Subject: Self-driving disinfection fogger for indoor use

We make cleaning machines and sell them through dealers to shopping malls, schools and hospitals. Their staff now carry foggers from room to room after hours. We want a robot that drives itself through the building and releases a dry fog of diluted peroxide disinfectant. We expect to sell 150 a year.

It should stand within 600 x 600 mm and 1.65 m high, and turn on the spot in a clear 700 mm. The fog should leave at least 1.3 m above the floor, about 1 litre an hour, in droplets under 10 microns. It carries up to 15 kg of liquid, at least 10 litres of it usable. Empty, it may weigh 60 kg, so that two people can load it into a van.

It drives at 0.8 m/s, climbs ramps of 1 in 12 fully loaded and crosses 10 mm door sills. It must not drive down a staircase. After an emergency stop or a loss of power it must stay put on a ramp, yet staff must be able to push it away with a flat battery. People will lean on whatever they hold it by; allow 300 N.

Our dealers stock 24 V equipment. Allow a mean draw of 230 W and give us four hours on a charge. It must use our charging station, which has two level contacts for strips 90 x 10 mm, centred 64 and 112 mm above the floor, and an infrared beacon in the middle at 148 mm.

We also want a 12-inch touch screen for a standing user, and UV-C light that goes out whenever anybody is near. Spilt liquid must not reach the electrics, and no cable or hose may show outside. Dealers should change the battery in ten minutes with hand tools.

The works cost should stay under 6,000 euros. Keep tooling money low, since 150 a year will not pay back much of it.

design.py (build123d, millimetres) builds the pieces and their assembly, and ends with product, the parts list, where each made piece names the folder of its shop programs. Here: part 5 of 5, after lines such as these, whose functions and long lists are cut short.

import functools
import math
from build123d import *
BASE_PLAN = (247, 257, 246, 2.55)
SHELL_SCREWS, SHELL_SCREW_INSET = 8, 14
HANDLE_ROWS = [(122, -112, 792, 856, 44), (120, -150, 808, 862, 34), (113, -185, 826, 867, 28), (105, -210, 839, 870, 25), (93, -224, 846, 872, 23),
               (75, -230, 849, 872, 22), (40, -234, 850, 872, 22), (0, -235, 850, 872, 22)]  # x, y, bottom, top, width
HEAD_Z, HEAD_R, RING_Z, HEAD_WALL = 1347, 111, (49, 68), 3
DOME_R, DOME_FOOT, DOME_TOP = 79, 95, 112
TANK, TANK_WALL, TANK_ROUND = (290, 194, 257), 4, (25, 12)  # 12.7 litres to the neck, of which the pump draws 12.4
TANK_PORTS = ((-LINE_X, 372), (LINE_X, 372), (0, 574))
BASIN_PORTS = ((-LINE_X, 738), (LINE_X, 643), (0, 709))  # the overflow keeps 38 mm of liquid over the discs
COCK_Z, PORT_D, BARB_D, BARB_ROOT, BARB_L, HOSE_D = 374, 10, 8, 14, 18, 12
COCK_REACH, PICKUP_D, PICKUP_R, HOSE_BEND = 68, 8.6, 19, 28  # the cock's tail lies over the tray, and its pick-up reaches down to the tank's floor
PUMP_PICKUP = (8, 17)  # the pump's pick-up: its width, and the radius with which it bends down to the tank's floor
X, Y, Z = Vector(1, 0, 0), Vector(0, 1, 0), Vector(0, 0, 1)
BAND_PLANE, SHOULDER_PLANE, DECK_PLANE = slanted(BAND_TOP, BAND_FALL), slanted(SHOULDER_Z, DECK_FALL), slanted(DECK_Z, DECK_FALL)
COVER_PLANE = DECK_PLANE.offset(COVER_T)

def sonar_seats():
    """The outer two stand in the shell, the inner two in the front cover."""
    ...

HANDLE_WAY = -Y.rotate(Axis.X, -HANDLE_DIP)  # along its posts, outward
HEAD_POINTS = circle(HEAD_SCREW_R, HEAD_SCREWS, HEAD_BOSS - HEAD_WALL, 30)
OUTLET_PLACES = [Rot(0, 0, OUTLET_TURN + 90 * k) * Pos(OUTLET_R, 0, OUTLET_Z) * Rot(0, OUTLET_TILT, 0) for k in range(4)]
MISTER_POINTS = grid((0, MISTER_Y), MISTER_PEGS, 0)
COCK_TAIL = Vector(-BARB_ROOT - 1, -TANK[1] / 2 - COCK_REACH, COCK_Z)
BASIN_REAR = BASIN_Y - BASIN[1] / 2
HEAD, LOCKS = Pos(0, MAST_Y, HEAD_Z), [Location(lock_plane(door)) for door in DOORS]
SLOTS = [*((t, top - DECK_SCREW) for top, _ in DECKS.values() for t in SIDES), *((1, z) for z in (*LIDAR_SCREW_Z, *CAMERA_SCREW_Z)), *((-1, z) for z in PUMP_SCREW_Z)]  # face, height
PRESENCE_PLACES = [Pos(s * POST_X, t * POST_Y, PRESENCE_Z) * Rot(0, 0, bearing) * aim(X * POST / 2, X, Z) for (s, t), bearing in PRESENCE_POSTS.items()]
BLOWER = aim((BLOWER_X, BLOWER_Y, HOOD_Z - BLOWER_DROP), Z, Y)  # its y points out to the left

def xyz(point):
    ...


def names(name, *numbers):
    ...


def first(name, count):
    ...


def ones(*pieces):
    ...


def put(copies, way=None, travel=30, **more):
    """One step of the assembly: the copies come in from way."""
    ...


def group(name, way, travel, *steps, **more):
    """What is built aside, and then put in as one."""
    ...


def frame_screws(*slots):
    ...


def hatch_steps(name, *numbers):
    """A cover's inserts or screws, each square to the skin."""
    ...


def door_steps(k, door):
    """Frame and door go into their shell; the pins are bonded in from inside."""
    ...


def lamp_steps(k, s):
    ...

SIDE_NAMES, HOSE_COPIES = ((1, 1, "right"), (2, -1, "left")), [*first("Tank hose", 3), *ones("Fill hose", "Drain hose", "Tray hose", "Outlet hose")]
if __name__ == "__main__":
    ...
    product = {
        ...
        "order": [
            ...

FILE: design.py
            *group("fog unit", Z, 260, put("Basin-1"), put(first("Basin elbow", 3), -Y), put(first("Basin insert", 8), Z), put(names("Basin insert", 9, 10, 11, 12), X),
                   *group("fog deck", -Z, 30, put("Fog deck-1"), put(names("Board spacer", *range(7, 13)), -Z)), put(first("Basin screw", 4), -Z),
                   *(put(f"{name}-{k}", path=[[0, 0, 20], [-point[0] / 2, 0, 0], [0, 0, 150]]) for name in ("Peg seal", "Mister peg") for k, point in enumerate(MISTER_POINTS, 1)), put(first("Tank pad", 2), -Z),
                   put("Float switch-1", path=[[35, 0, 0], [0, 0, 100]]), put("Basin nut-1", -X),
                   put("Fog board-1", Z), put(names("Board screw", *range(7, 13)), Z), put("Basin gasket-1", Z),
                   put("Basin lid-1", Z, 50), put(first("Lid screw", 6), Z), put(first("Duct seal", 2), Z),
                   *group("blower", Z, 100, put("Blower hood-1"), put(first("Blower insert", 2), -X), put(ones("Blower", "Blower wheel"), -X, 50), put(first("Blower screw", 2), -X), put("Air filter-1", -X)),
                   put(first("Hood screw", 2), Z)), *frame_screws(4, 5),
            *group("camera", Y, 60, put("Camera bracket-1"), put("Depth camera-1", Y), put(first("Camera screw", 2), -Y)), *frame_screws(8, 9),
            put(first("Cable saddle", 4), Y),
            *group("lower body", Z, 760, put("Lower shell-1"), put(first("Shell insert", SHELL_SCREWS), -Z), put(names("Dock insert", 3, 4), -Y), *hatch_steps("Hatch insert", 1, 2, 3, 4, 9, 10, 11, 12),
                   *door_steps(1, "Rear"), *door_steps(3, "Base"),
                   *(put(f"Sonar-{k}", sonar_seats()[k - 1][1]) for k in (1, 4)), put("Light strip-1", Y, 320), put("Status light-1", Y), put("Front trim-1", Y),
                   put("Band-1", Z, 200)),
            put(first("Shell screw", SHELL_SCREWS), -Z),
            *(put(copies, Plane(place).z_dir, 15) for k, place in enumerate(PRESENCE_PLACES, 1)
              for copies in (f"Presence sensor-{k}", names("Frame screw", 2 * (len(SLOTS) + k) - 1, 2 * (len(SLOTS) + k)))),
            *group("mast", Z, 60, put("Top plate-1"), put(ones("Right column", "Left column"), Z), put(first("Mast screw", 4), -Z), put(first("Mast panel", 2), Z, 560),
                   put(first("LED bar", 2), -Y), put(first("Mast strip", 2), -Y), *(step for k, s, _ in SIDE_NAMES for step in lamp_steps(k, s)),
                   put(ones("Ballast", "Antenna"), Z), put("Top grommet-1", -Z), *group("screen bracket", Z, 30, put("Screen bracket-1"), put(names("Stand nut", 1, 2), -X), put(names("Stand nut", 3, 4), X)),
                   put(first("Plate screw", 6), Z)),
            put(first("Top screw", 4), Z), put(first("Fog duct", 2), Z, 600),
            put("Mist maker-1", path=[[0, 0, 45], [200, 0, 0]]), put("Port gasket-1", X),  # the way that it comes out through the side door
            *group("port", X, 60, put("Port cover-1"), put("Mister plug-1", -X, 40), put("Socket nut-3", X, 40)), put(first("Port screw", 4), X),
            *group("upper body", Z, 900, put("Upper shell-1"), *hatch_steps("Hatch insert", 5, 6, 7, 8), *door_steps(2, "Side")),
            *group("rim", Z, 600, put("Deck rim-1"), put(first("Rim insert", 4), DECK_PLANE.z_dir)),
            put("Handle-1", HANDLE_WAY, 150), put(first("Handle washer", 4), Z, 100), put(first("Handle screw", 4), Z, 120),  # through the rim's bays
            *group("bezel", Y, 60, put("Front bezel-1"), put("Camera pane-1", -Y), put(ones("Stop switch", "Stop button"), Y, 50), put("Stop nut-1", -Y, 40)),
            put("Top cover-1", Z, 550), put(first("Cover screw", 4), DECK_PLANE.z_dir), put("Mast collar-1", Z, 520), put(first("Collar screw", 2), Y),
            *group("screen", Z, 80, put("Screen housing-1"), put("Touch display-1", COVER_PLANE.z_dir), put("Screen stand-1", -COVER_PLANE.z_dir), put(first("Display screw", 4), -COVER_PLANE.z_dir)),
            put(names("Stand screw", 1, 2), X), put(names("Stand screw", 3, 4), -X),
            put("Head bowl-1", Z, 60), put(first("Bowl screw", 4), Z),
            *group("chamber", Z, 90, put("Fog chamber-1"), put(names("Duct seal", 3, 4), -Z), *group("cap", Z, 30, put("Outlet cap-1"), put("Chamber seal-1", -Z)),
                   *(put(f"Fog outlet-{k}", Plane(place).z_dir) for k, place in enumerate(OUTLET_PLACES, 1))),
            put("Head ring-1", Z, 80), put("Head lid-1", Z, 80),
            *(put(f"Head screw-{k}", path=[[0, 0, -75], [2 * point.X, 2 * point.Y, 0]]) for k, point in enumerate(HEAD_POINTS, 1)),
            put(first("Skirt spacer", 8), -Z), *group("skirt", -Z, 80, put("Skirt-1"), put(first("Dock insert", 2), -Y)), put(first("Skirt screw", 8), -Z),
            put("Battery-1", -Y, 420), put("Battery keeper-1", path=[[0, 0, 10], [0, -130, 0]]), put(first("Keeper screw", 2), path=[[0, 0, 16], [0, -120, 0]]),
            *group("dock", -Y, 40, put("Charging contact-1"), put(names("Contact stud", 1, 2), -Y), put("Dock plate-1", Y, 40),
                   *group("upper contact", -Y, 30, put("Charging contact-2"), put(names("Contact stud", 3, 4), -Y)),
                   put(first("Contact nut", 4), Y), put("Dock sensor-1", Y), put(first("Sensor screw", 2), -Y)),
            put([*first("Lower dock screw", 2), *first("Upper dock screw", 2)], -Y),
            # Lidar and driver go in last, the way that they come out for service
            *group("lidar", Y, 150, put("Lidar bracket-1"), put(first("Driver nut", 4), Z), put("Lidar-1", Z), put(first("Lidar screw", 4), -Z), put("Motor driver-1", -Z), put(first("Driver screw", 4), -Z), put("Lidar roof-1", Z)),
            put(first("Stud nut", 2), Y, 150), *group("front cover", Y, 40, put("Front cover-1"), *(put(f"Sonar-{k}", sonar_seats()[k - 1][1]) for k in (2, 3))),
            # The leads of shell, bezel and docking plate are plugged in through the service hatch, before its cover goes on
            put(ones("Service cover", "Intake cover"), -X, 90), *hatch_steps("Hatch screw", *range(1, 13)),
        ],
        "show": [
            {"light": True, "seconds": 0.5},
            {"move": {"roll": 700, "blower": 3600}, "seconds": 2.5},
            {"move": {"right suspension": -4}, "seconds": 0.4},
            {"move": {"right suspension": 0, "left suspension": -4}, "seconds": 0.4},
            {"move": {"left suspension": 0}, "seconds": 0.4},
            {"move": {f"castor swivel {k}": 180 for k in range(1, 5)}, "seconds": 0.5},
            {"move": {"roll": 300, "blower": 5400}, "seconds": 1.5},
            {"move": {"side lock": 90}, "seconds": 0.4},
            {"move": {"side door": 90}, "seconds": 1},
        ],
        "spec": {"grams": 50000, "size": [None, 2 * BASE_PLAN[0], HEAD_Z + DOME_TOP], "volts": 24, "watts": 230, "run_hours": 4,
                 "loads": [{"on": "Handle-1", "newtons": 300, "way": [0, 0, -1], "at": [0, HANDLE_ROWS[-1][1], HANDLE_ROWS[-1][3]]}],  # someone leans on it
                 "flows": [{"of": "water", "bar": 0.1, "in": [TANK_PORTS[0][0], PUMP_PICKUP[1] - TANK[1] / 2, TANK_PORTS[0][1] - PUMP_PICKUP[1] + 2], "out": [BASIN_PORTS[0][0], BASIN_REAR + 2, BASIN_PORTS[0][1]], "bore": 5},
                           {"of": "water", "bar": 0.03, "in": [0, PICKUP_R - TANK[1] / 2, COCK_Z - PICKUP_R + 2], "out": xyz(COCK_TAIL - X * 12), "open": {"drain cock": 90}, "shut": {"drain cock": 0}, "bore": 5},
                           {"of": "air", "bar": 0.002, "in": xyz(BLOWER.position - X * 25), "out": xyz((HEAD * OUTLET_PLACES[0]).position), "bore": 12}]},
    }
